**Product:** three-axis piezo nanopositioning stage

**Who needs it**
- Builders of microscopes, interferometers and inspection tools, who must place a sample, mirror or probe to nanometres in X, Y and Z.
- Their coarse stages stick and jump at this scale.

**Goals**
- At least 25 µm of travel on each axis, with position feedback.
- Repeatable 10 nm steps, without backlash.
- X and Y square to each other within 2 mrad.

**Size and mass**
- Footprint up to 80 x 80 mm with cable outlets; height up to 65 mm.
- Up to 550 g without cables.

**Loads and duty**
- Payload 0.8 kg.
- At the platform: 25 N down (payload included), 8 N up, 5 N sideways.
- Full-travel scans at up to 4 Hz, 8 hours a day, 250 days a year, for five years.

**Environment**
- Dry room air, -10 to 70 °C.
- Used near optics: no lubricant, no wear dust.

**Must fit**
- Base: flat plate, tapped M3 on a 50 mm square. ISO 4762 screws, tightened from above with the stage assembled.
- User's holder: four M3 screws on a 16 mm square, entering up to 4 mm.
- Existing controller: -20 to 150 V and at most 4 µF an axis. Its position input takes a four-wire resistive bridge at 5 V. Drive and sensor have separate sockets.

**Safety and service**
- No live part within reach; exposed metal earthed through the cable screens.
- A failed actuator can be replaced at our works.

**Making it**
- 300 a year.
- We are a small precision machining shop. There is no budget for moulds or press tools, and assembly is by hand at the bench.

---

**What the brief asks of the structure**

Steps of 10 nm rule out anything that slides or rolls. Piezo ceramic takes little tension, so every stack must stay compressed under 25 N down, 8 N up and 5 N sideways, from -10 to 70 °C. Five years of scanning is 4 Hz x 3,600 s x 8 h x 250 days x 5 = 1.4 x 10⁸ cycles, so I hold flexure stress to about half of yield.

**Decisions**

1. **Bending leaves guide every axis.** Crossed rollers would carry the load easily, but their friction gives stick-slip at nanometres, and they need grease. Leaves have no play and no wear.

2. **Three modules stand on each other.** The alternative is one horizontal axis nested inside the other. A 36 mm stack with its end pieces and walls already fills a 60 mm square. Of the 80 mm allowed, cable glands take 10, which leaves 10 mm across for the outer axis; a stack's trough alone takes 8, before any leaves or walls. Stacking also lets one body serve as X and, turned 90°, as Y. The modules are 16, 16 and 23 mm high, 55 in all.

3. **X and Y are driven directly.** A 5 x 5 x 36 mm stack has 36 µm of free stroke and, with its ball contact, an estimated 16 N/µm. A stack half as long with a 2:1 lever would also fit. It is twice as stiff, but the lever divides that by four, so the output would have half the stiffness.

4. **Eight leaves carry each horizontal carriage.** Each is 14 long, 12.5 deep and 0.8 mm thick. As plain beams they give 8 x 72,000 x 12.5 x 0.8³ / 14³ = 1,340 N/mm; their width and round roots raise this to an estimated 1.6 N/µm. Travel is then 36 x 16 / 17.6 = 33 µm, or about 31 after the frame's give.

5. **The leaves are also the preload spring.** An M3 screw in the carriage's nose pushes through a ball and a conical seat on the stack, whose foot bears on the frame. At 300 N the stack sees 300 / 25 = 12 MPa, and the leaves are bent about 0.2 mm. Their root stress is 37.5 N x 7 mm / (12.5 x 0.8² / 6) = 197 MPa, and about 225 at full travel, against some 500 MPa yield for 7075-T6. The ball keeps bending out of the ceramic.

6. **The nose is the overload stop.** Its slot is 0.45 mm wide. Bending the leaves that far takes 1.6 x 450 / 8 = 90 N each, or 472 MPa by the sum in 5, before any notch effect at the roots. That is too near the 500 MPa yield to show that the stop saves them: the root stress has to be worked out, and the slot narrowed if need be.

7. **Z lies down and is amplified.** An upright 36 mm stack with end pieces, screw, floor and platform needs about 55 mm above the 32 mm of X and Y: 87 against the 65 allowed. The 33 mm left by the height limit would hold an upright stack of some 14 mm, whose stroke of about 0.1%, or 14 µm, misses the travel. So a 7 x 7 x 18 mm stack lies inside a bow-tie flexure, whose arms slope at 24°. Spreading its ends parts its pads by 1/tan 24° = 2.25 times as much. The arms and guide take an estimated 16 N/µm against the stack's 98, so travel is 20 x 98 / 114 x 2.25 = 39 µm, or about 35 after the arms' own stretch. The controller holds it to 30.

8. **The bow tie preloads its own stack.** Its seats are 27.95 mm apart for a 28 mm actuator. That 50 µm gives 50 x (98 x 16) / (98 + 16) = 690 N, or 14 MPa. The arms reach an estimated 490 MPa, so this piece is 17-4PH stainless hardened to H900, with about 1,170 MPa yield.

9. **A 0.8 mm guide plate takes Z's side loads.** Four diagonal leaves tie the platform to the housing. They are soft vertically and stiff in their plane, which keeps much of the side load off the stack. The plate is of the housing's alloy, so heat does not strain it.

10. **Pads and registers square the axes.** Four carriage pads enter 0.5 mm recesses under the next module, with 0.02 mm of play a side. Their straight side walls end 17.5 mm from the centre, so that is 0.02 / 17.5 = 1.1 mrad. Screws alone, in 3.4 mm holes, would allow far more.

11. **The base screws stay reachable.** They slide into side-open T-slots on the 50 mm square. Corner holes through all modules let a long key down to them.

12. **Aluminium for the large pieces.** The same stage in steel would weigh over 1 kg.

13. **A bridge on each stack, a board in each module.** Four-grid foil gauges suit the controller's input. The board's M2 screw joins both cable screens to the module's metal. The board is T-shaped, which leaves the wells of the module's joining screws open.

**Making 300 a year without dies**

- *Flexure body:* milled from stress-relieved plate, tapped and anodised with its threads masked for earthing, then wire-cut. The slots must run straight through. Cutting last leaves the leaf flanks bare.
- *Z housing, Z cover, platform:* milled and anodised, with pocket corners that suit the cutter and bare threads and screw seats for earthing.
- *Dust covers and guide plate:* laser-cut from sheet. The guide plate stays bare, since anodising would start cracks in its leaves.
- *Lift flexure:* milled and tapped soft, hardened, then wire-cut straight through.
- *Stack end pieces:* milled stainless. The ball seat is hardened and ground, and the thrust blocks are ground to the length that sets Z's preload.
- *Terminal board:* etched, drilled and routed FR4.
- *Bought:* stacks (3.6 µF each), gauges, balls, set screws, dowels, glands, spacers, washers, screws, cable, plugs and the drive plugs' resistors.

**Order of assembly**

1. Bond end pieces and gauge to each stack in a vee block.
2. Lay a long stack in each body's cradle and feed ball and screw through the side hole. Let the foot's epoxy set with the screw just touching, then preload to 300 N.
3. Fit glands, cables and board; solder them, and the resistor into the drive plug; test.
4. Cover X. Screw Y onto X's pads from above, then cover Y.
5. Press the dowels into the lift flexure, draw its pads apart in a jig, slide the short actuator in with epoxy on its ends and let the arms close. Screw the lift into the Z housing from below, and wire it.
6. Screw the Z housing to Y. Fit guide plate, Z cover and platform.
7. Cycle all axes and calibrate against an interferometer.

**Check against the brief**

- *Travel 25 µm:* met by calculation; about 31 in X and Y, and 30 held in Z.
- *10 nm steps, no backlash:* nothing slides; to be tested.
- *Square within 2 mrad:* the register allows 1.1 mrad; wire-cutting adds to it, so to be tested.
- *Size:* met, 70 x 70 x 55 mm over the glands.
- *Mass:* met, about 460 g.
- *Payload and platform forces:* down and up met by calculation for centred loads, sideways not shown yet. 25 N down adds 56 N to Z's stack, and 8 N up takes 18 of its 690 N. 5 N sideways takes at most 5 of the 300 N in X or Y; the bending that it still puts into Z's bonded stack is to be worked out and tested.
- *Scanning life:* to be tested. In X and Y the travel itself swings leaf stress by only about 30 MPa.
- *-10 to 70 °C:* to be tested. At 70 °C the aluminium outgrows the long stack by up to 42 mm x 23 ppm x 50 K = 48 µm, which leaves about 230 N, or 9 MPa.
- *No lubricant or wear dust:* no lubricant, and nothing slides; fretting at the balls is to be tested along with the scanning life.
- *Base and holder:* met. The T-slots lie on the 50 mm square, and their 3.5 mm stems pass M3 screws and the 2.5 mm key. The platform's M3 threads on 16 mm are 4.2 mm deep, for screws that enter 4.
- *Controller:* met for voltage and bridge. The stacks' nominal 3.6 µF is under the 4 µF limit, but tolerance and heat may use up the difference: the supplier has to guarantee 4 µF at most up to 70 °C, or the stacks must change. Drive and sensor have their own cables, but their fit to its sockets is missed so far: the buyer has to name the socket types, and the model's cables end without plugs.
- *Live parts covered, metal earthed:* covered inside the stage; earth continuity to be tested on every stage. A drive plug pulled at 150 V would leave its stack's 3.6 µF charged, and the pins could give a shock. So each drive plug is to get a 220 kΩ, 0.25 W resistor across its pins, inside the shell; it is not in the model yet. It brings them below 60 V in 0.22 x 3.6 x ln(150 / 60) = 0.7 s. It draws 0.7 mA at 150 V, and its 0.1 W stays out of the stage. An ohmmeter on the pins is to check it on every stage.
- *Actuator replacement:* the epoxy that holds the actuator in its body or lift must be freed, the lift also taken out and spread, and the axis recalibrated. How to free it without harming the flexure has yet to be worked out and tried.

**Weak spots**

- The gauges read the stacks, not the platform. They miss the give of ball, screw and arms. They also miss heat growth, which is about 1 µm per kelvin in X and Y, so 0.01 K already shifts the platform by 10 nm. This stays open: the buyer has to say how steady the room is and how long a position must hold.
- Off-centre loads tilt the platform: an estimated 84 µrad for 10 N at 8 mm.
- A tall payload can rock on Z's thin arms. The frequency is to be tested, and it limits fast steps.

design.py (build123d, millimetres) builds the pieces and their assembly, and ends with product, the parts list, where each made piece names the folder of its shop programs. Its other words: bodies: what moves as one, the first standing still; joins: how the copies of a body hold; joints: a tree, each at 0 in the pose drawn; order: each copy with the way it comes from, and how far; show: about six seconds of the product at work; stands: false if it is held, hung or bolted down; mounted: what a wall, door or bench holds; flexes: a piece that bends as the hinge; carries: the load of its use; yearly: how many are made in a year; spec: the ratings, loads, sizes and flows of such a product; harnesses: wires and cables with their ends, holds and runs, cut to length.

FILE: design.py
"""Stacked XYZ piezo flexure stage: 60 x 60 x 55 mm without its glands, 30 um an axis at 150 V."""
from itertools import pairwise
from math import cos, radians, sin, sqrt, tan

from build123d import *


# All modules
SIDE, HEIGHT, MODULE_H = 60, 55, 16
GAP = 0.5  # between what moves and what stands
TRAVEL, BACK_TRAVEL = 0.03, 0.004  # at 150 V and at -20 V
CORNER_BREAK, EDGE_BREAK = 0.5, 0.2
POCKET_R = 2.5  # corners of milled pockets
MOUNT_PITCH, KEY_HOLE_D = 50, 6  # T-slots for ISO 4762 M3 screws
TEE_W, TEE_H, TEE_Z, STEM_W = 7.8, 3.2, 8, 3.5  # their depth, and the pair on each far face

# ISO metric screws, by thread diameter
PITCH = {2: 0.4, 2.5: 0.45, 3: 0.5, 5: 0.8}
CLEAR = {2: 2.4, 2.5: 2.9, 3: 3.4}
CAP_HEAD = {2: (3.8, 1.5), 2.5: (4.5, 2), 3: (5.5, 2.5)}  # head, key
FLAT_HEAD = {2: (4.5, 1.3), 2.5: (5.6, 1.5)}
BOARD_SCREW, LONG_SCREW, SHORT_SCREW, PLATFORM_SCREW = 10, 8, 6, 5  # lengths

# Flexure body; its carriage travels toward -y. Stack and ball (16 N/um, 36 um free) work against
# eight leaves (1.6 N/um): 31 um at 150 V, and 210 MPa in the leaves with the preload.
FRAME_H = MODULE_H - GAP
AXIS_Z, PRELOAD_M, SIDE_HOLE_D = 8, 3, 3.5  # the side hole's thread
LEAF_L, LEAF_T, LEAF_Y, LEAF_LOW, LEAF_TOP = 14, 0.8, 15, GAP, 13
CARRIAGE_W, NOSE_Y, WALL_Y, SLOT_W = 20, -25, 21.4, 1.2
STOP_GAP = 0.45  # the nose meets the frame before the leaves yield
TROUGH_W, TROUGH_Y, TROUGH_Z = 8, -16, 4  # room round the ceramic
CRADLE_Y, CRADLE_PLAY = -20.2, 0.1  # one groove lines up the stack's foot in the frame and its seat in the carriage
CHANNEL_W, CHANNEL_Z = 8, 7  # way of the leads
RELIEF_W, RELIEF_BAND = 50, 7  # sunk faces that free the leaves
SPINE_L, SPINE_ABOVE, SPINE_BELOW = 53, 29, 24  # and the carriage
JOIN_M, JOIN_PITCH, JOIN_THREAD, JOIN_WELL_D = 3, (14, 32), 7.5, 6  # screws between modules
PAD_W, PAD_L, PAD_TOP = 5.6, 8, MODULE_H + LEAF_LOW
REGISTER_PLAY = 0.02  # the pads enter the next module's underside and square it to 1 mrad

# Dust cover
DUST_SIDE, DUST_T, DUST_CORNER, DUST_PLAY, PAD_PLAY = 55, 2, 11, 0.5, 1
DUST_M, DUST_PITCH, DUST_THREAD = 2, (34, 42), 5.5

# Wiring bay, on the -x side of the stack
FLOOR, BAY_X, BAY_L, BAY_W, BAY_R = 3, -26, 13.5, 21, 5
BOARD_X, BOARD_PLAY, BOARD_T, BOARD_R = -22.5, 0.2, 1, 1  # the bay's walls keep the board from turning
TONGUE_L, TONGUE_W, BOARD_M, BOARD_HOLE_D = 9.6, 7.6, 2, 2.2
GLAND_M, GLAND_PITCH, GLAND_Z, GLAND_AF, GLAND_L, GLAND_BORE = 5, 10, 6, 7, 10, 3
CABLE_D, CORE_L = 2.2, 12
DROOP_R, DROOPS = 16, [(15, 10), (70, 8), (80, 12)]  # each axis' cables hang toward the bench: angle, straight run
SPACER_D, SPACER_H, WASHER_D, WASHER_T = 4, 6, 4.4, 0.5  # the cores lie under the board, and all joints on top
BAY_WALL, BOARD_Z = SIDE / 2 + BAY_X, FLOOR + SPACER_H

# Z module
Z_H = HEIGHT - 2 * MODULE_H
HOUSING_H, POST, POST_H = 13, 11, 5
POST_PLAY = 0.15  # the cover seats between the posts, not on them
LUG_X, LUG_W, LUG_R = 15.5, 4.5, 2.2  # each post has a lug for the guide plate
LUG_Y = SIDE / 2 - POST + LUG_W / 2
COVER_H = Z_H - GAP - HOUSING_H
Z_M, COVER_PITCH, COVER_WELL_D = 2.5, (20, 54), 5
COVER_WELL_H, COVER_THREAD = 6, 6.5
HOLLOW_H, HEAD_ROOM_D, HEAD_ROOM_H = 7, 4.5, 8.3  # under the cover, and over the guide's screws
PLATFORM, PLATFORM_R, WINDOW_R = 22, 3, 2.5
PLATFORM_T, PLATFORM_BEVEL = 4.2, 0.5  # its lower edge clears the lift's arms
LOAD_M, LOAD_PITCH = 3, 16  # ISO metric threads for the user's holder, whose screws enter 4 at most
CENTRE_PITCH, CENTRE_WELL_D, CENTRE_WELL_H = 6, 5, 2.8

# Lift flexure: a bow tie whose pads part by twice the spread of its end blocks. The stack (98 N/um, 20 um free) works
# against eight arms and the guide (16 N/um): 35 um at 150 V, and 490 MPa in the arms with the preload.
LIFT_L, LIFT_W, LIFT_H, LIFT_END_H = 39, 22, HOUSING_H + POST_H - FLOOR, 18
LIFT_WINDOW, LIFT_PAD_L, LIFT_PAD_T = 26, 12, 3.3
ARM_ANGLE, ARM_T, ARM_SLOT = 24, 0.45, 0.6
LIFT_SQUEEZE = 0.05  # the arms are the preload spring: their window is so much shorter than the actuator
LIFT_ROOM, PEDESTAL_L, FLOOR_PITCH = 1, 16, (6.5, 9)
LIFT_Z = FLOOR + LIFT_H / 2
PIT_Z = LIFT_Z - LIFT_END_H / 2 - GAP  # the floor under the end blocks
DOWEL_D, DOWEL_L, DOWEL_PITCH, DOWEL_DEPTH = 2, 6, 17, 3  # ISO 2338 pins square floor, lift and platform
DOWEL_TIGHT, DOWEL_SLIP, DOWEL_CLEAR = 1.99, 2.03, 2.2

# Guide plate: four leaves tie the platform to the housing's lugs, soft along z and stiff across it.
# It is of the housing's alloy, so that heat doesn't strain it, and its hub keeps long screws off the arms.
GUIDE_T, HUB_L, GUIDE_FORK_Y, GUIDE_R = Z_H - PLATFORM_T - FLOOR - LIFT_H, 17, 10, 0.6
GUIDE_M, GUIDE_THREAD = 2, 6.5

# Actuators: end pieces have the stack's own section, and are bonded flush with it in a vee block. A long stack has a
# round-backed foot and a ball seat; the short one has two thrust blocks, ground to suit it, in grooves of the end blocks.
LONG_STACK, SHORT_STACK = (5, 36), (7, 18)  # side and length, 3.6 uF each
FOOT_Y, FOOT_T, SEAT_T, CONE_D, THRUST_L, GROOVE_PLAY = 21, 2.8, 2.4, 3, 5, 0.05
CRADLE_Z = AXIS_Z - LONG_STACK[0] / 2 - CRADLE_PLAY
GROOVES = SHORT_STACK[1] + 2 * THRUST_L - LIFT_SQUEEZE, SHORT_STACK[0] + 2 * GROOVE_PLAY  # floor to floor, and width
PRELOAD_L, PRELOAD_KEY, CUP_D, CUP_ANGLE = 6, 1.5, 1.4, 120  # ISO 4029
CUP_H = CUP_D / 2 / tan(radians(CUP_ANGLE / 2))
BALL_D = 3 / 32 * IN  # it passes its screw's thread
SOLDER_D, SOLDER_H, SOLDER_YS = 2, 1, (-2.5, -2.5, -6)  # each axis' coated joints, on opposite faces of its stack
GAUGE_L, GAUGE_W, GAUGE_T, TAB_PITCH = 6, 3, 0.2, 1  # two grids lie along the foil and two across
GAUGE_SPOTS = [(2, 0)] * 2 + [(6.5, -90)]  # each axis' gauge: its place along the stack, and its turn

UP = (Align.CENTER, Align.CENTER, Align.MIN)
DOWN = (Align.CENTER, Align.CENTER, Align.MAX)


def level(z):
    return Plane.XY.offset(z)


def drill_depth(m, thread):
    return thread + 3 * PITCH[m]


def blind_thread(m, thread):
    Hole(m / 2, thread)
    Hole((m - PITCH[m]) / 2, drill_depth(m, thread))


def square_outline(side):
    with BuildSketch() as outline:
        Rectangle(side, side)
        chamfer(outline.vertices(), CORNER_BREAK)
    return outline.sketch


def module_block(height, broken):
    """The square block of a module, with its edges broken at the heights given."""
    with BuildPart() as block:
        extrude(square_outline(SIDE), height)
        chamfer([e for e in block.edges() if round(e.center().Z, 3) in broken], EDGE_BREAK)
    return block.part


def mounting_slots(height):
    """Four T-slots, open to the side and the underside, each under a hole for the key."""
    reach = SIDE - MOUNT_PITCH
    with BuildPart() as slots:
        with BuildSketch():
            with GridLocations(MOUNT_PITCH, SIDE, 2, 2):
                SlotCenterToCenter(reach, STEM_W, rotation=90)
        extrude(amount=TEE_Z)
        with BuildSketch(Plane.XZ.offset(SIDE / 2), Plane.XZ.offset(-SIDE / 2)):
            with Locations((0, TEE_Z)), GridLocations(MOUNT_PITCH, 0, 2, 1):
                SlotOverall(TEE_W, TEE_H)
        extrude(amount=reach / 2, both=True)
        with Locations(level(TEE_Z - TEE_H / 2)), GridLocations(MOUNT_PITCH, MOUNT_PITCH, 2, 2):
            Cylinder(KEY_HOLE_D / 2, height, align=UP)
    return slots.part


def bay_outline():
    with BuildSketch() as outline:
        with Locations((BAY_X + BAY_L / 2, 0)):
            Rectangle(BAY_L, BAY_W)
        fillet(outline.vertices().group_by(Axis.X)[0], BAY_R)
        fillet(outline.vertices().group_by(Axis.X)[-1], POCKET_R)
    return outline.sketch


def bay_threads():
    """Threads for the two cable glands and the board's earthing screw."""
    with BuildPart() as threads:
        with BuildSketch(Plane.YZ.offset(-SIDE / 2)):
            with Locations((0, GLAND_Z)), GridLocations(GLAND_PITCH, 0, 2, 1):
                Circle(GLAND_M / 2)
        extrude(amount=BAY_WALL + BAY_R)
        with Locations((BOARD_X, 0)):
            Cylinder(BOARD_M / 2, FLOOR, align=UP)
    return threads.part


def dust_outline(play=0):
    with BuildSketch() as outline:
        Rectangle(DUST_SIDE - 2 * play, DUST_SIDE - 2 * play)
        chamfer(outline.vertices(), DUST_CORNER)
        fillet(outline.vertices(), 2 * POCKET_R)
    return outline.sketch


def pad_outlines(play=0):
    with BuildSketch() as outlines:
        with GridLocations(*JOIN_PITCH, 2, 2):
            RectangleRounded(PAD_W + 2 * play, PAD_L + 2 * play, POCKET_R + play)
    return outlines.sketch


def register_outlines():
    """Two recesses whose outer walls fit round the four pads of the module below."""
    with BuildSketch() as outlines:
        with GridLocations(0, JOIN_PITCH[1] - GAP, 1, 2):
            RectangleRounded(JOIN_PITCH[0] + PAD_W + 2 * REGISTER_PLAY, PAD_L + GAP + 2 * REGISTER_PLAY, POCKET_R)
    return outlines.sketch


def relief_outline(below):
    """Carriage and leaves; on the underside also the register, between the leaves."""
    with BuildSketch() as outline:
        RectangleRounded(SPINE_BELOW if below else SPINE_ABOVE, SPINE_L, POCKET_R)
        if below:
            with GridLocations(0, 2 * LEAF_Y, 1, 2):
                RectangleRounded(RELIEF_W, RELIEF_BAND, POCKET_R)
            add(register_outlines(), rotation=90)
        else:
            RectangleRounded(RELIEF_W, 2 * LEAF_Y + RELIEF_BAND, POCKET_R)
    return outline.sketch


def trough_outline():
    with BuildSketch() as outline:
        with Locations((0, TROUGH_Y)):
            RectangleRounded(TROUGH_W, FOOT_Y - TROUGH_Y, POCKET_R, align=(Align.CENTER, Align.MIN))
    return outline.sketch


def cradle_outline():
    with BuildSketch() as outline:
        with Locations((0, (FOOT_Y + FOOT_T + CRADLE_Y) / 2)):
            SlotOverall(FOOT_Y + FOOT_T - CRADLE_Y, LONG_STACK[0] + 2 * CRADLE_PLAY, rotation=90)
    return outline.sketch


def slot_paths():
    """Centre lines and widths of the wire-cut slots that leave a pair of leaves at each corner of the carriage."""
    inner, outer = (CARRIAGE_W + SLOT_W) / 2, (CARRIAGE_W - SLOT_W) / 2 + LEAF_L
    near, far = LEAF_Y - LEAF_T - SLOT_W, LEAF_Y + LEAF_T + SLOT_W
    nose, tail = NOSE_Y - STOP_GAP / 2, WALL_Y - SLOT_W / 2
    sides = [[(s * outer, -near), (s * inner, -near), (s * inner, near), (s * outer, near)] for s in (-1, 1)]
    middles = [[(s * outer, y), (s * inner, y)] for s in (-1, 1) for y in (-LEAF_Y, LEAF_Y)]
    fronts = [[(s * outer, -far), (s * inner, -far), (s * inner, nose)] for s in (-1, 1)]
    rear = [(-outer, far), (-inner, far), (-inner, tail), (inner, tail), (inner, far), (outer, far)]
    return [(path, SLOT_W) for path in (*sides, *middles, *fronts, rear)] + [([(-inner, nose), (inner, nose)], STOP_GAP)]


def make_flexure_body():
    with BuildPart() as body:
        add(module_block(FRAME_H, (0, FRAME_H)))
        add(mounting_slots(FRAME_H), mode=Mode.SUBTRACT)
        for outline, floor in ((dust_outline(), FRAME_H - DUST_T), (relief_outline(below=False), LEAF_TOP),
                               (cradle_outline(), CRADLE_Z), (trough_outline(), TROUGH_Z), (bay_outline(), FLOOR)):
            with BuildSketch(level(floor)):
                add(outline)
            extrude(amount=MODULE_H, mode=Mode.SUBTRACT)
        with Locations((BAY_X / 2, 0, CHANNEL_Z)):
            Box(-BAY_X, CHANNEL_W, MODULE_H, align=UP, mode=Mode.SUBTRACT)
        with BuildSketch():
            add(relief_outline(below=True))
        extrude(amount=LEAF_LOW, mode=Mode.SUBTRACT)
        with BuildSketch(level(LEAF_TOP)):  # pads that carry the next module
            add(pad_outlines())
        extrude(amount=PAD_TOP - LEAF_TOP)
        with Locations(level(PAD_TOP)), GridLocations(*JOIN_PITCH, 2, 2):
            blind_thread(JOIN_M, JOIN_THREAD)
        with Locations(level(LEAF_TOP)), GridLocations(*JOIN_PITCH[::-1], 2, 2):
            CounterBoreHole(CLEAR[JOIN_M] / 2, JOIN_WELL_D / 2, LEAF_TOP - FLOOR)
        with Locations(level(FRAME_H - DUST_T)), GridLocations(*DUST_PITCH, 2, 2):
            blind_thread(DUST_M, DUST_THREAD)
        add(bay_threads(), mode=Mode.SUBTRACT)
        with Locations(Plane.XZ.offset(SIDE / 2)), Locations((0, AXIS_Z)):  # one thread through frame and nose
            CounterSinkHole(PRELOAD_M / 2, SIDE_HOLE_D / 2, SIDE / 2, 90)
        with BuildSketch():  # flexure slots
            for path, width in slot_paths():
                for a, b in pairwise(path):
                    SlotCenterPoint((Vector(a) + Vector(b)) / 2, b, width)
        extrude(amount=MODULE_H, mode=Mode.SUBTRACT)
    return body.part


def make_dust_cover():
    with BuildPart() as cover:
        with BuildSketch():
            add(dust_outline(DUST_PLAY))
            add(pad_outlines(PAD_PLAY), mode=Mode.SUBTRACT)
        extrude(amount=DUST_T)
        with Locations(level(DUST_T)), GridLocations(*DUST_PITCH, 2, 2):
            CounterSinkHole(CLEAR[DUST_M] / 2, FLAT_HEAD[DUST_M][0] / 2, counter_sink_angle=90)
    return cover.part


def quadrants(points):
    """The points of one quadrant, and their three mirror images, in order round the middle."""
    return [[(su * u, sv * v) for u, v in points[::su * sv]] for su, sv in ((1, 1), (-1, 1), (-1, -1), (1, -1))]


def post_outlines(play=0):
    """The four corner posts with their lugs; they run out past the module's sides."""
    inner, outer = SIDE / 2 - POST - play, SIDE / 2 + POCKET_R
    tip, back = LUG_X - LUG_W / 2 - play, LUG_Y + LUG_W / 2 + play
    with BuildSketch() as outlines:
        for corners in quadrants([(tip, inner), (outer, inner), (outer, outer), (inner, outer), (inner, back), (tip, back)]):
            Polygon(*corners, align=None)
        fillet(outlines.vertices(), LUG_R)
    return outlines.sketch


def lug_places():
    return GridLocations(2 * LUG_X, 2 * LUG_Y, 2, 2)


def dowel_places():
    return GridLocations(0, DOWEL_PITCH, 1, 2)


def cavity_outline():
    """Room for the lift flexure along x, and behind it for the wiring."""
    with BuildSketch() as outline:
        Rectangle(LIFT_L + 2 * LIFT_ROOM, LIFT_W + 2 * LIFT_ROOM)
        Rectangle(BAY_W, -BAY_X, align=(Align.CENTER, Align.MIN))
        fillet(outline.vertices().sort_by(Axis.Y)[:-2], POCKET_R)
        fillet(outline.vertices().sort_by(Axis.Y)[-2:], BAY_R)
    return outline.sketch


def pit_outlines():
    length = (LIFT_L - PEDESTAL_L) / 2 + LIFT_ROOM
    with BuildSketch() as outlines:
        with GridLocations(PEDESTAL_L + length, 0, 2, 1):
            RectangleRounded(length, LIFT_W + 2 * LIFT_ROOM, POCKET_R)
    return outlines.sketch


def cover_screw_places():
    return [*GridLocations(*COVER_PITCH, 2, 2), *GridLocations(*COVER_PITCH[::-1], 2, 2)]


def make_z_housing():
    screws, top = cover_screw_places(), HOUSING_H + POST_H
    with BuildPart() as housing:
        add(module_block(top, (0,)))
        with BuildSketch(level(HOUSING_H)):
            Rectangle(SIDE, SIDE)
            add(post_outlines(), mode=Mode.SUBTRACT)
        extrude(amount=POST_H, mode=Mode.SUBTRACT)
        add(mounting_slots(top), mode=Mode.SUBTRACT)
        for outline, floor, height in ((cavity_outline(), FLOOR, top), (pit_outlines(), PIT_Z, top), (register_outlines(), 0, LEAF_LOW)):
            with BuildSketch(level(floor)):
                add(outline)
            extrude(amount=height, mode=Mode.SUBTRACT)
        with Locations(level(top)), lug_places():
            blind_thread(GUIDE_M, GUIDE_THREAD)
        with dowel_places():
            Hole(DOWEL_SLIP / 2)
        add(bay_threads(), rotation=(0, 0, -90), mode=Mode.SUBTRACT)
        with Locations(level(HOUSING_H)):
            with Locations(*screws):
                blind_thread(Z_M, COVER_THREAD)
            with GridLocations(*JOIN_PITCH, 2, 2):
                CounterBoreHole(CLEAR[JOIN_M] / 2, JOIN_WELL_D / 2, HOUSING_H - FLOOR)
        with Locations(Rot(X=180)), GridLocations(*FLOOR_PITCH, 2, 2):
            CounterSinkHole(CLEAR[Z_M] / 2, FLAT_HEAD[Z_M][0] / 2, counter_sink_angle=90)
    return housing.part


def window_outline():
    with BuildSketch() as outline:
        RectangleRounded(PLATFORM + 2 * GAP, PLATFORM + 2 * GAP, WINDOW_R)
    return outline.sketch


def hollow_outline():
    side = 2 * (LUG_Y + POST_PLAY) + LUG_W
    with BuildSketch() as outline:
        RectangleRounded(side, side, 2 * POCKET_R)
    return outline.sketch


def make_z_cover():
    screws = cover_screw_places()
    with BuildPart() as cover:
        add(module_block(COVER_H, (COVER_H,)))
        for outline, depth in ((post_outlines(POST_PLAY), POST_H + POST_PLAY), (hollow_outline(), HOLLOW_H), (window_outline(), COVER_H)):
            with BuildSketch():
                add(outline)
            extrude(amount=depth, mode=Mode.SUBTRACT)
        with lug_places():
            Cylinder(HEAD_ROOM_D / 2, HEAD_ROOM_H, align=UP, mode=Mode.SUBTRACT)
        with Locations(level(COVER_H)):
            with GridLocations(MOUNT_PITCH, MOUNT_PITCH, 2, 2):
                Hole(KEY_HOLE_D / 2)
            with Locations(*screws):
                CounterBoreHole(CLEAR[Z_M] / 2, COVER_WELL_D / 2, COVER_WELL_H)
    return cover.part


def make_platform():
    with BuildPart() as platform:
        with BuildSketch():
            RectangleRounded(PLATFORM, PLATFORM, PLATFORM_R)
        extrude(amount=PLATFORM_T)
        chamfer(platform.edges().group_by(Axis.Z)[-1], EDGE_BREAK)
        chamfer(platform.edges().group_by(Axis.Z)[0], PLATFORM_BEVEL)
        with Locations(level(PLATFORM_T)):
            with GridLocations(LOAD_PITCH, LOAD_PITCH, 2, 2):
                Hole(LOAD_M / 2)
            with GridLocations(CENTRE_PITCH, 0, 2, 1):
                CounterBoreHole(CLEAR[Z_M] / 2, CENTRE_WELL_D / 2, CENTRE_WELL_H)
        with dowel_places():
            Cylinder(DOWEL_SLIP / 2, DOWEL_DEPTH, align=UP, mode=Mode.SUBTRACT)
    return platform.part


def make_guide_plate():
    with BuildPart() as guide:
        with BuildSketch() as outline:
            for fork, lug in quadrants([(0, GUIDE_FORK_Y), (LUG_X, LUG_Y)]):
                SlotCenterPoint((Vector(fork) + Vector(lug)) / 2, lug, LUG_W)
            Rectangle(HUB_L, LIFT_W)
            fillet([v for v in outline.vertices() if abs(v.X) <= HUB_L / 2], GUIDE_R)
        extrude(amount=GUIDE_T)
        with lug_places():
            Hole(CLEAR[GUIDE_M] / 2)
        with GridLocations(CENTRE_PITCH, 0, 2, 1):
            Hole(CLEAR[Z_M] / 2)
        with dowel_places():
            Hole(DOWEL_CLEAR / 2)
    return guide.part


def arm(x, across=0):
    """A place (x, z) on a pair of the lift's arms, measured across them from the window."""
    return x, LIFT_H / 2 - LIFT_PAD_T + (x - LIFT_PAD_L / 2) * tan(radians(ARM_ANGLE)) + across / cos(radians(ARM_ANGLE))


def lift_cuts():
    """Corners (x, z) of the window and of the waste over each pad, and centre lines of the slots between paired arms."""
    pad, end, pair = LIFT_PAD_L / 2, LIFT_WINDOW / 2, 2 * ARM_T + ARM_SLOT
    window = sum(quadrants([arm(end), arm(pad)]), [])
    waste = quadrants([(pad, LIFT_H / 2), arm(pad, pair), arm(LIFT_L / 2, pair)])
    slots = quadrants([arm(x, pair / 2) for x in (pad + ARM_SLOT / 2, end - ARM_SLOT / 2)])
    return [window, waste[0] + waste[1], waste[2] + waste[3]], slots


def make_lift_flexure():
    openings, slots = lift_cuts()
    with BuildPart() as lift:
        Box(LIFT_L, LIFT_W, LIFT_END_H)
        with BuildSketch(Plane.XZ) as cuts:
            for corners in openings:
                Polygon(*corners, align=None)
            fillet(cuts.vertices(), ARM_SLOT / 2)
            Rectangle(*GROOVES)
            for a, b in slots:
                SlotCenterPoint((Vector(a) + Vector(b)) / 2, b, ARM_SLOT)
        extrude(amount=LIFT_W, both=True, mode=Mode.SUBTRACT)
        with GridLocations(CENTRE_PITCH, 0, 2, 1):
            Cylinder(Z_M / 2, LIFT_H, align=UP, mode=Mode.SUBTRACT)
        with GridLocations(*FLOOR_PITCH, 2, 2):
            Cylinder(Z_M / 2, LIFT_H, align=DOWN, mode=Mode.SUBTRACT)
        with dowel_places():
            Hole(DOWEL_TIGHT / 2)
    return lift.part


def make_thrust_block():
    with BuildPart() as block:
        Box(SHORT_STACK[0], SHORT_STACK[0], THRUST_L, align=UP)
        chamfer(block.edges().group_by(Axis.Z)[-1], EDGE_BREAK)
    return block.part


def make_foot_plate():
    side = LONG_STACK[0]
    with BuildPart() as plate:
        with BuildSketch():
            SlotOverall(2 * FOOT_T, side, rotation=90)
        extrude(amount=side / 2, both=True)
        split(bisect_by=Plane.ZX)
    return plate.part


def make_ball_seat():
    with BuildPart() as seat:
        Box(LONG_STACK[0], LONG_STACK[0], SEAT_T, align=UP)
        with Locations(level(SEAT_T)):
            Cone(0, CONE_D / 2, CONE_D / 2, align=DOWN, mode=Mode.SUBTRACT)
    return seat.part


def make_terminal_board():
    with BuildPart() as board:
        with BuildSketch() as outline:
            Rectangle(2 * (BOARD_X - BAY_X - BOARD_PLAY), BAY_W - 2 * BOARD_PLAY)
            Rectangle(TONGUE_L, TONGUE_W, align=(Align.MIN, Align.CENTER))
            fillet(outline.vertices().sort_by(Axis.X)[2:], BOARD_R)
            fillet(outline.vertices().sort_by(Axis.X)[:2], BAY_R - BOARD_PLAY)
        extrude(amount=BOARD_T)
        Hole(BOARD_HOLE_D / 2)
    return board.part


def make_ring(outside, height):
    # The board's spacer, and the split lock washer as a closed ring pressed flat
    with BuildPart() as ring:
        Cylinder(outside / 2, height, align=UP)
        Hole(BOARD_HOLE_D / 2)
    return ring.part


def make_stack(side, length, joints_at):
    with BuildPart() as stack:
        Box(side, side, length, align=UP)
        with Locations((0, 0, joints_at)):
            Cylinder(SOLDER_D / 2, side + 2 * SOLDER_H, rotation=(0, 90, 0))
    return stack.part


def make_strain_gauge():
    with BuildPart() as gauge:
        Box(GAUGE_W, GAUGE_L, GAUGE_T, align=UP)
    return gauge.part


def make_ball():
    with BuildPart() as ball:
        Sphere(BALL_D / 2)
    return ball.part


def make_dowel():
    with BuildPart() as dowel:
        Cylinder(DOWEL_D / 2, DOWEL_L, align=UP)
        chamfer(dowel.edges().filter_by(GeomType.CIRCLE), EDGE_BREAK)
    return dowel.part


def hexagon(flats, z, height):
    with BuildPart() as prism:
        with BuildSketch(level(z)):
            RegularPolygon(flats / 2, 6, major_radius=False)
        extrude(amount=height)
    return prism.part


def make_preload_screw():
    with BuildPart() as screw:
        Cylinder(PRELOAD_M / 2, PRELOAD_L, align=UP)
        chamfer(screw.edges().sort_by(Axis.Z)[0], 0.47 * (PRELOAD_M - CUP_D))
        Cone(CUP_D / 2, 0, CUP_H, align=UP, mode=Mode.SUBTRACT)
        add(hexagon(PRELOAD_KEY, PRELOAD_L, -PRELOAD_KEY), mode=Mode.SUBTRACT)
    return screw.part


def make_cap_screw(m, length):
    head, key = CAP_HEAD[m]
    with BuildPart() as screw:
        Cylinder(head / 2, m, align=UP)
        chamfer(screw.edges().sort_by(Axis.Z)[-1], m / 10)
        Cylinder(m / 2, length, align=DOWN)
        add(hexagon(key, m, -0.55 * m), mode=Mode.SUBTRACT)
    return screw.part


def make_flat_screw(m, length):
    head, key = FLAT_HEAD[m]
    with BuildPart() as screw:
        Cone(m / 2, head / 2, (head - m) / 2, align=DOWN)
        Cylinder(m / 2, length, align=DOWN)
        add(hexagon(key, 0, -0.4 * m), mode=Mode.SUBTRACT)
    return screw.part


def make_cable_gland():
    # Body, seal and dome nut as one piece, tightened on the cable
    with BuildPart() as gland:
        Cylinder(0.45 * GLAND_AF, GLAND_L, align=UP)
        fillet(gland.edges().sort_by(Axis.Z)[-1], GLAND_AF / 5)
        add(hexagon(GLAND_AF, 0, GLAND_L / 4))
        add(hexagon(GLAND_AF, GLAND_L / 3, GLAND_AF / 2))
        Cylinder(GLAND_M / 2, BAY_WALL, align=DOWN)
        Hole(CABLE_D / 2)
        Hole(GLAND_BORE / 2, BAY_WALL)
    return gland.part


# Each axis: the place of its stack (along -y) and wiring bay (toward -x), the stack's rear end (y, z) and size
Z_BASE = Pos(Z=2 * MODULE_H)
PLACES = [Rot(Z=-90), Pos(Z=MODULE_H), Z_BASE * Rot(Z=-90)]
FEET = [(FOOT_Y, AXIS_Z)] * 2 + [(SHORT_STACK[1] / 2, LIFT_Z)]
STACKS = [LONG_STACK, LONG_STACK, SHORT_STACK]
STACK_AT = [place * Pos(0, *foot) * Rot(X=90) for place, foot in zip(PLACES, FEET)]
HEAD_AT = [at * Pos(Z=stack[1]) for at, stack in zip(STACK_AT, STACKS)]
ON_SEAT = Pos(Z=SEAT_T - CONE_D / 2 + BALL_D / sqrt(2))
ON_BALL = ON_SEAT * Pos(Z=BALL_D / 2 / sin(radians(CUP_ANGLE / 2)) - CUP_H)
# Each stack is gauged on its free top face; Z's gauge lies crosswise, so that its tabs are clear of the lift's upper pad
GAUGE_AT = [place * Pos(0, y, foot[1] + stack[0] / 2) * Rot(Z=turn)
            for place, foot, stack, (y, turn) in zip(PLACES, FEET, STACKS, GAUGE_SPOTS)]
GUIDE_AT = Z_BASE * Pos(Z=FLOOR + LIFT_H)

if __name__ == "__main__":
    body, dust_cover, board = make_flexure_body(), make_dust_cover(), make_terminal_board()
    spacer, washer = make_ring(SPACER_D, SPACER_H), make_ring(WASHER_D, WASHER_T)
    foot, seat, thrust_block, gauge = make_foot_plate(), make_ball_seat(), make_thrust_block(), make_strain_gauge()
    long_stack, short_stack = [make_stack(*STACKS[i], FEET[i][0] - SOLDER_YS[i]) for i in (0, 2)]
    ball, preload_screw, dowel, gland = make_ball(), make_preload_screw(), make_dowel(), make_cable_gland()
    join_screw, cover_screw = make_cap_screw(JOIN_M, LONG_SCREW), make_cap_screw(Z_M, LONG_SCREW)
    platform_screw, board_screw = make_cap_screw(Z_M, PLATFORM_SCREW), make_cap_screw(BOARD_M, BOARD_SCREW)
    dust_screw, floor_screw = make_flat_screw(DUST_M, SHORT_SCREW), make_flat_screw(Z_M, SHORT_SCREW)
    guide_screw = make_cap_screw(GUIDE_M, SHORT_SCREW)
    centres, ports = GridLocations(CENTRE_PITCH, 0, 2, 1).locations, GridLocations(0, GLAND_PITCH, 1, 2).locations
    assembly = Compound(children=[
        *[at * body for at in PLACES[:2]],  # Flexure body
        *[at * Pos(Z=FRAME_H - DUST_T) * dust_cover for at in PLACES[:2]],  # Dust cover
        Z_BASE * make_z_housing(),  # Z housing-1
        Z_BASE * Pos(Z=HOUSING_H) * make_z_cover(),  # Z cover-1
        Z_BASE * Pos(Z=LIFT_Z) * make_lift_flexure(),  # Lift flexure-1
        GUIDE_AT * make_guide_plate(),  # Guide plate-1
        Pos(Z=HEIGHT - PLATFORM_T) * make_platform(),  # Platform-1
        *[at * Pos(0, FOOT_Y, AXIS_Z) * foot for at in PLACES[:2]],  # Foot plate
        *[at * long_stack for at in STACK_AT[:2]],  # Long piezo stack
        STACK_AT[2] * short_stack,  # Short piezo stack-1
        *[at * thrust_block for at in (HEAD_AT[2], STACK_AT[2] * Rot(X=180))],  # Thrust block
        *[at * gauge for at in GAUGE_AT],  # Strain gauge
        *[at * seat for at in HEAD_AT[:2]],  # Ball seat
        *[at * ON_SEAT * ball for at in HEAD_AT[:2]],  # Ball
        *[at * ON_BALL * preload_screw for at in HEAD_AT[:2]],  # Preload screw
        *[at * p * Pos(Z=-DOWEL_L / 2) * dowel for at in (Z_BASE * Pos(Z=FLOOR), GUIDE_AT) for p in dowel_places()],  # Dowel
        *[GUIDE_AT * p * Pos(Z=GUIDE_T) * guide_screw for p in lug_places()],  # Guide screw
        *[at * Pos(BOARD_X, 0, FLOOR) * spacer for at in PLACES],  # Board spacer
        *[at * Pos(BOARD_X, 0, BOARD_Z) * board for at in PLACES],  # Terminal board
        *[at * Pos(BOARD_X, 0, BOARD_Z + BOARD_T) * washer for at in PLACES],  # Lock washer
        *[at * Pos(BOARD_X, 0, BOARD_Z + BOARD_T + WASHER_T) * board_screw for at in PLACES],  # Board screw
        *[at * p * Pos(-SIDE / 2, 0, GLAND_Z) * Rot(Y=-90) * gland for at in PLACES for p in ports],  # Cable gland
        *[at * p * Pos(Z=FRAME_H) * dust_screw for at in PLACES[:2] for p in GridLocations(*DUST_PITCH, 2, 2)],  # Dust cover screw
        *[at * p * Pos(Z=MODULE_H + FLOOR) * join_screw for at in PLACES[:2] for p in GridLocations(*JOIN_PITCH, 2, 2)],  # Joining screw
        *[Z_BASE * p * Rot(X=180) * floor_screw for p in GridLocations(*FLOOR_PITCH, 2, 2)],  # Floor screw
        *[p * Pos(Z=HEIGHT - GAP - COVER_WELL_H) * cover_screw for p in cover_screw_places()],  # Z cover screw
        *[p * Pos(Z=HEIGHT - CENTRE_WELL_H) * platform_screw for p in centres],  # Platform screw
    ])

AXES = "XYZ"
BODIES = ["base", "x carriage", "y carriage", "platform"]
STACK_COPIES = ["Long piezo stack-1", "Long piezo stack-2", "Short piezo stack-1"]
BOARD_PILE = ["Board spacer", "Terminal board", "Lock washer", "Board screw"]  # it earths the module to both cables' screens
FLEXURES = ["Flexure body-1", "Flexure body-2", "Lift flexure-1"]
END_PIECES = [("Ball seat-1", "Foot plate-1"), ("Ball seat-2", "Foot plate-2"), ("Thrust block-1", "Thrust block-2")]  # front, rear


def point(at, *xyz):
    return [round(v, 3) for v in (at * Pos(*xyz)).position]


def way(at, *xyz):
    return point(Location((0, 0, 0), at.orientation), *xyz)


def copies(name, each, i=0):
    return [f"{name}-{each * i + k + 1}" for k in range(each)]


def put(names, side=(0, 0, 1)):
    return {"put": names, "from": list(side), "travel": 25}


def drive_copies(i):
    return [FLEXURES[i], STACK_COPIES[i], *END_PIECES[i], *[f"{name}-{i + 1}" for name in ("Strain gauge", *BOARD_PILE)],
            *copies("Cable gland", 2, i)]


def flat_module_copies(i):
    return [*drive_copies(i), *[f"{name}-{i + 1}" for name in ("Ball", "Preload screw", "Dust cover")],
            *copies("Dust cover screw", 4, i), *copies("Joining screw", 4, i)]


def drive_steps(i):
    # X and Y: the actuator lies in its cradle, the foot's epoxy sets with the screw just touching, and the screw then
    # goes in to 300 N (12 MPa). Z: a jig draws the pads apart by their threads, the actuator slides along the grooves to
    # the jig's stop, and the arms close on it with 680 N (14 MPa), which its gauge confirms.
    # From -20 to 80 C and -20 to 150 V the stacks keep 8 to 23 MPa.
    # The preload moves a carriage 0.18 and the platform 0.09; leaves and arms are drawn unbent
    ahead, behind, actuator = way(PLACES[i], 0, -1, 0), way(PLACES[i], 0, 1, 0), f"{AXES[i]} actuator"
    bonding = [{"put": [STACK_COPIES[i]]}, *[put([copy], side) for copy, side in zip(END_PIECES[i], (ahead, behind))],
               put([f"Strain gauge-{i + 1}"])]
    if AXES[i] == "Z":
        return [{"put": [FLEXURES[i]]}, put(copies("Dowel", 2), (0, 0, -1)), put(copies("Dowel", 2, 1)),  # over a bar in the window
                {"group": actuator, "steps": bonding}, put([f"@{actuator}"], (0, -1, 0))]
    return [{"put": [FLEXURES[i]]}, {"group": actuator, "steps": bonding}, put([f"@{actuator}"]),
            put([f"Ball-{i + 1}"], ahead), put([f"Preload screw-{i + 1}"], ahead)]


def bay_steps(i):
    return [put(copies("Cable gland", 2, i), way(PLACES[i], -1, 0, 0)), *[put([f"{name}-{i + 1}"]) for name in BOARD_PILE]]


DRIVE = {"PZT+": "red", "PZT-": "black"}
BRIDGE = {"EXC+": "red", "EXC-": "black", "SIG+": "green", "SIG-": "white"}
# Each axis' leads: free length, and places on their way. Only the 0 V lead crosses the stack
FLAT_LEADS = {"gauge": (17,), "PZT+": (15,), "PZT-": (25, (0, -3, 12))}
LEADS = [FLAT_LEADS, FLAT_LEADS,
         {"gauge": (26, (-3, 11, 15.2), (-9, 7, 12.5)), "PZT+": (15,), "PZT-": (36, (3, -10.5, 15), (-3, -10.5, 15), (-9, -5, 12.5))}]


def leads(i, name, ends, ref, nets, pins):
    """The leads of a stack or gauge, soldered flat on the lands on top of the terminal board."""
    at = PLACES[i]
    return {"name": f"{AXES[i]} {name} leads", "after": f"Board screw-{i + 1}",
            "ends": ends | {"pads": {"board": f"Terminal board-{i + 1}", "ref": ref, "out": way(at, 1, 0, 0.5)}},
            "runs": [[end, LEADS[i][end][0], *[point(at, *p) for p in LEADS[i][end][1:]], "pads"] for end in ends],
            "wires": [[net, pin, f"pads.{k}", f"AWG34 PTFE {nets[net]}", 0.02] for k, (net, pin) in enumerate(zip(nets, pins), 1)]}


def cable(i, name, port, ref, cores):
    # The wires beyond the strip are the cable's own cores and its sleeved drain wire. The cable slides in its slack gland:
    # they are soldered with the board in hand, and drawn back as it is lowered. The user tapes the cables to the bench.
    # Each is 1.5 m long, with a push-pull plug of two pins (drive) or four (sensor) in the cores' order and the screen
    # on its shell; only its first centimetres are laid and cut
    kind, nets = f"{len(cores)}xAWG34 screened PTFE cable with drain wire", cores | {"EARTH": "green-yellow"}
    at, y, gland = PLACES[i], (port - 0.5) * GLAND_PITCH, copies("Cable gland", 2, i)[port]
    inward, seal, strip = way(at, 1, 0, 0), -SIDE / 2 - 0.7 * GLAND_L, BAY_X - BAY_WALL / 2
    (angle, run), mouth = DROOPS[i], -SIDE / 2 - GLAND_L
    end = at * Pos(mouth, y, GLAND_Z - DROOP_R) * Rot(Y=-angle) * Pos(-run, 0, DROOP_R)
    length = round(seal - mouth + DROOP_R * radians(angle) + run, 1)
    return {"name": f"{AXES[i]} {name} cable", "after": f"Terminal board-{i + 1}",
            "ends": {"controller": {"by": "open", "body": BODIES[i], "at": point(end, 0, 0, 0), "out": way(end, 1, 0, 0)},
                     "strip": {"on": gland, "by": "strip", "at": point(at, strip, y, GLAND_Z), "along": inward},
                     "pads": {"board": f"Terminal board-{i + 1}", "ref": ref, "out": [0, 0, -1]}},
            "holds": {"gland": {"by": gland, "at": point(at, seal, y, GLAND_Z), "along": inward}},
            "runs": [["controller", length, "gland", strip - seal, "strip"], ["strip", CORE_L, "pads"]],
            "cables": [{"kind": kind, "d": CABLE_D, "from": "controller", "to": "strip",
                        "cores": [[net, str(k), str(k), nets[net], 0.02] for k, net in enumerate(nets, 1)]}],
            "wires": [[net, f"strip.{k}", f"pads.{k}", f"AWG34 PTFE {nets[net]}", 0.02] for k, net in enumerate(nets, 1)]}


def harnesses(i):
    at, x, y, z = PLACES[i], STACKS[i][0] / 2 + SOLDER_H, SOLDER_YS[i], FEET[i][1]
    tabs = {"gauge": {"on": f"Strain gauge-{i + 1}", "by": "lead", "at": point(GAUGE_AT[i], -GAUGE_W / 2, 0, GAUGE_T),
                      "out": way(GAUGE_AT[i], -1, 0, 0.4), "row": way(GAUGE_AT[i], 0, 1, 0), "pitch": TAB_PITCH}}
    joints = {"PZT+": {"on": STACK_COPIES[i], "by": "lead", "at": point(at, -x, y, z), "out": way(at, -1, 0, 0)},
              "PZT-": {"on": STACK_COPIES[i], "by": "lead", "at": point(at, x - SOLDER_H / 3, y, z + SOLDER_D / 2), "out": [0, 0, 1]}}
    pins = (1, 2, 4, 3) if GAUGE_SPOTS[i][1] else (1, 2, 3, 4)  # a crosswise bridge reads in reverse: its signal leads change places
    return [leads(i, "gauge", tabs, "J4", BRIDGE, [f"gauge.{k}" for k in pins]),
            leads(i, "stack", joints, "J3", DRIVE, [f"{net}.1" for net in DRIVE]),
            cable(i, "drive", 0, "J1", DRIVE),
            cable(i, "sensor", 1, "J2", BRIDGE)]


ANODISED = "#75737d anodised aluminium"
product = {
    "name": "Stacked XYZ piezo nanopositioning stage",
    "yearly": 300,
    "pieces": {
        "Flexure body": {"folder": "flexure_body", "material": "aluminium 7075-T6", "finish": ANODISED},
        "Dust cover": {"folder": "dust_cover", "material": "aluminium 5052-H32", "finish": ANODISED},
        "Z housing": {"folder": "z_housing", "material": "aluminium 7075-T6", "finish": ANODISED},
        "Z cover": {"folder": "z_cover", "material": "aluminium 7075-T6", "finish": ANODISED},
        "Platform": {"folder": "platform", "material": "aluminium 7075-T6", "finish": ANODISED},
        "Lift flexure": {"folder": "lift_flexure", "material": "stainless steel 17-4PH", "finish": "stainless steel"},
        "Guide plate": {"folder": "guide_plate", "material": "aluminium 7075-T6", "finish": "aluminium"},
        "Ball seat": {"folder": "ball_seat", "material": "stainless steel 440C", "finish": "stainless steel"},
        "Foot plate": {"folder": "foot_plate", "material": "stainless steel 304", "finish": "stainless steel"},
        "Thrust block": {"folder": "thrust_block", "material": "stainless steel 304", "finish": "stainless steel"},
        "Terminal board": {"folder": "terminal_board", "material": "FR4", "finish": "green plastic"},
        "Long piezo stack": {"bought": "multilayer piezo stack actuator 5 x 5 x 36, 150 V, 36 um, 3.6 uF, 0.03 W, with leads",
                             "material": "ceramic PZT", "finish": "green paint", "grams": 7},
        "Short piezo stack": {"bought": "multilayer piezo stack actuator 7 x 7 x 18, 150 V, 20 um, 3.6 uF, 0.03 W, with leads",
                              "material": "ceramic PZT", "finish": "green paint", "grams": 7},
        "Strain gauge": {"bought": "foil strain gauge, full bridge 1000 ohm, 5 V, 0.025 W, with leads",
                         "material": "polyimide", "finish": "#c98a2b plastic", "grams": 0.01},
        "Cable gland": {"bought": "miniature brass cable gland M5, cable 2 to 2.5 mm", "material": "brass",
                        "finish": "nickel-plated", "grams": 3,
                        "threads": [{"male": True, "d": GLAND_M, "pitch": PITCH[GLAND_M], "from": [0, 0, 0], "to": [0, 0, -BAY_WALL]}]},
        "Preload screw": {"bought": f"cup point set screw ISO 4029 M{PRELOAD_M}x{PRELOAD_L}, 45H, with locking patch",
                          "material": "steel", "finish": "blackened steel", "grams": 0.25,
                          "threads": [{"male": True, "d": PRELOAD_M, "pitch": PITCH[PRELOAD_M], "from": [0, 0, PRELOAD_L], "to": [0, 0, 0]}]},
        "Board spacer": {"bought": "brass spacer for M2, 4 x 2.2 x 6", "material": "brass", "finish": "nickel-plated", "grams": 0.45},
        "Lock washer": {"bought": "spring lock washer M2, DIN 127 B", "material": "spring steel", "finish": "zinc steel", "grams": 0.04},
        "Ball": {"bought": f"BALL {BALL_D:.3f}"},
        "Dowel": {"bought": f"ISO2338 {DOWEL_D}x{DOWEL_L}", "finish": "stainless steel"},
        "Guide screw": {"bought": "ISO4762 M2x6", "finish": "stainless steel"},
        "Board screw": {"bought": "ISO4762 M2x10", "finish": "stainless steel"},
        "Dust cover screw": {"bought": "ISO10642 M2x6", "finish": "stainless steel"},
        "Joining screw": {"bought": "ISO4762 M3x8", "finish": "stainless steel"},
        "Floor screw": {"bought": "ISO10642 M2.5x6", "finish": "stainless steel"},
        "Z cover screw": {"bought": "ISO4762 M2.5x8", "finish": "stainless steel"},
        "Platform screw": {"bought": "ISO4762 M2.5x5", "finish": "stainless steel"},
    },
    # A flexure, its stack and the guide plate span two bodies. The carriage or upper pad moves with the next body, and so do the
    # screws and dowels in it and, in X and Y, ball and seat; the Z actuator rises half as far. All are listed with the fixed side
    "bodies": {
        "base": flat_module_copies(0),
        "x carriage": flat_module_copies(1),
        "y carriage": [*drive_copies(2), "Z housing-1", "Z cover-1", *copies("Z cover screw", 8), *copies("Floor screw", 4),
                       "Guide plate-1", *copies("Guide screw", 4), *copies("Dowel", 4), *copies("Platform screw", 2)],
        "platform": ["Platform-1"],
    },
    "joins": [*[[copy, stack, "glue"] for stack, ends in zip(STACK_COPIES, END_PIECES) for copy in ends],
              *[[gauge, copy, "glue"] for gauge, copy in zip(copies("Strain gauge", 3), STACK_COPIES)],
              *[[foot, body, "glue"] for foot, body in zip(copies("Foot plate", 2), FLEXURES)],
              *[[block, FLEXURES[2], "glue"] for block in END_PIECES[2]],
              *[[dowel, FLEXURES[2], "press"] for dowel in copies("Dowel", 4)]],
    # The stack's stroke ends the travel, its voltage holds the position, and the leaves return it.
    "joints": [{"name": AXES[i].lower(), "type": "slide", "on": BODIES[i], "moves": BODIES[i + 1],
                "at": point(PLACES[i], 0, 0, FEET[i][1]), "axis": axis, "range": [-BACK_TRAVEL, TRAVEL], "flexes": FLEXURES[i]}
               for i, axis in enumerate(([-1, 0, 0], [0, -1, 0], [0, 0, 1]))],
    "order": [
        *drive_steps(0), *bay_steps(0), put(["Dust cover-1"]), put(copies("Dust cover screw", 4)),
        {"group": "Y module", "steps": drive_steps(1) + bay_steps(1)},
        put(["@Y module"]), put(copies("Joining screw", 4)), put(["Dust cover-2"]), put(copies("Dust cover screw", 4, 1)),
        {"group": "Z module", "steps": [{"put": ["Z housing-1"]}, {"group": "lift", "steps": drive_steps(2)},
                                        put(["@lift"]), put(copies("Floor screw", 4), (0, 0, -1)), *bay_steps(2)]},
        put(["@Z module"]), put(copies("Joining screw", 4, 1)), put(["Guide plate-1"]), put(copies("Guide screw", 4)),
        put(["Z cover-1"]), put(copies("Z cover screw", 8)), put(["Platform-1"]), put(copies("Platform screw", 2)),
    ],
    "harnesses": [harness for i in range(3) for harness in harnesses(i)],
    "show": [{"move": {name: to}, "seconds": 1} for to in (TRAVEL, 0) for name in "xyz"],
    "carries": [{"on": ["Platform-1"], "newtons": 10}],
    "stands": False,
    "mounted": ["Flexure body-1"],
    # The 150 V are direct current from a separate controller, which limits it; no mains enters the stage.
    "spec": {"size": [SIDE + GLAND_L, SIDE + GLAND_L, HEIGHT], "grams": 460, "volts": 150, "watts": 0.2, "range_c": [-20, 80],
             "mates": [["Flexure body-1", f"holes {MOUNT_PITCH}"], ["Platform-1", f"holes {LOAD_PITCH}"], ["Platform-1", f"M{LOAD_M}"]],
             "work": [{"drive": name, "by": "motor", "out": name, "travel": TRAVEL + BACK_TRAVEL, "newtons": 30, "rated": blocked}
                      for name, blocked in zip("xyz", (580, 580, 400))],
             "loads": [{"on": "Platform-1", "newtons": 30, "way": [0, 0, -1]}, {"on": "Platform-1", "newtons": 10, "way": [0, 0, 1]}]},
}
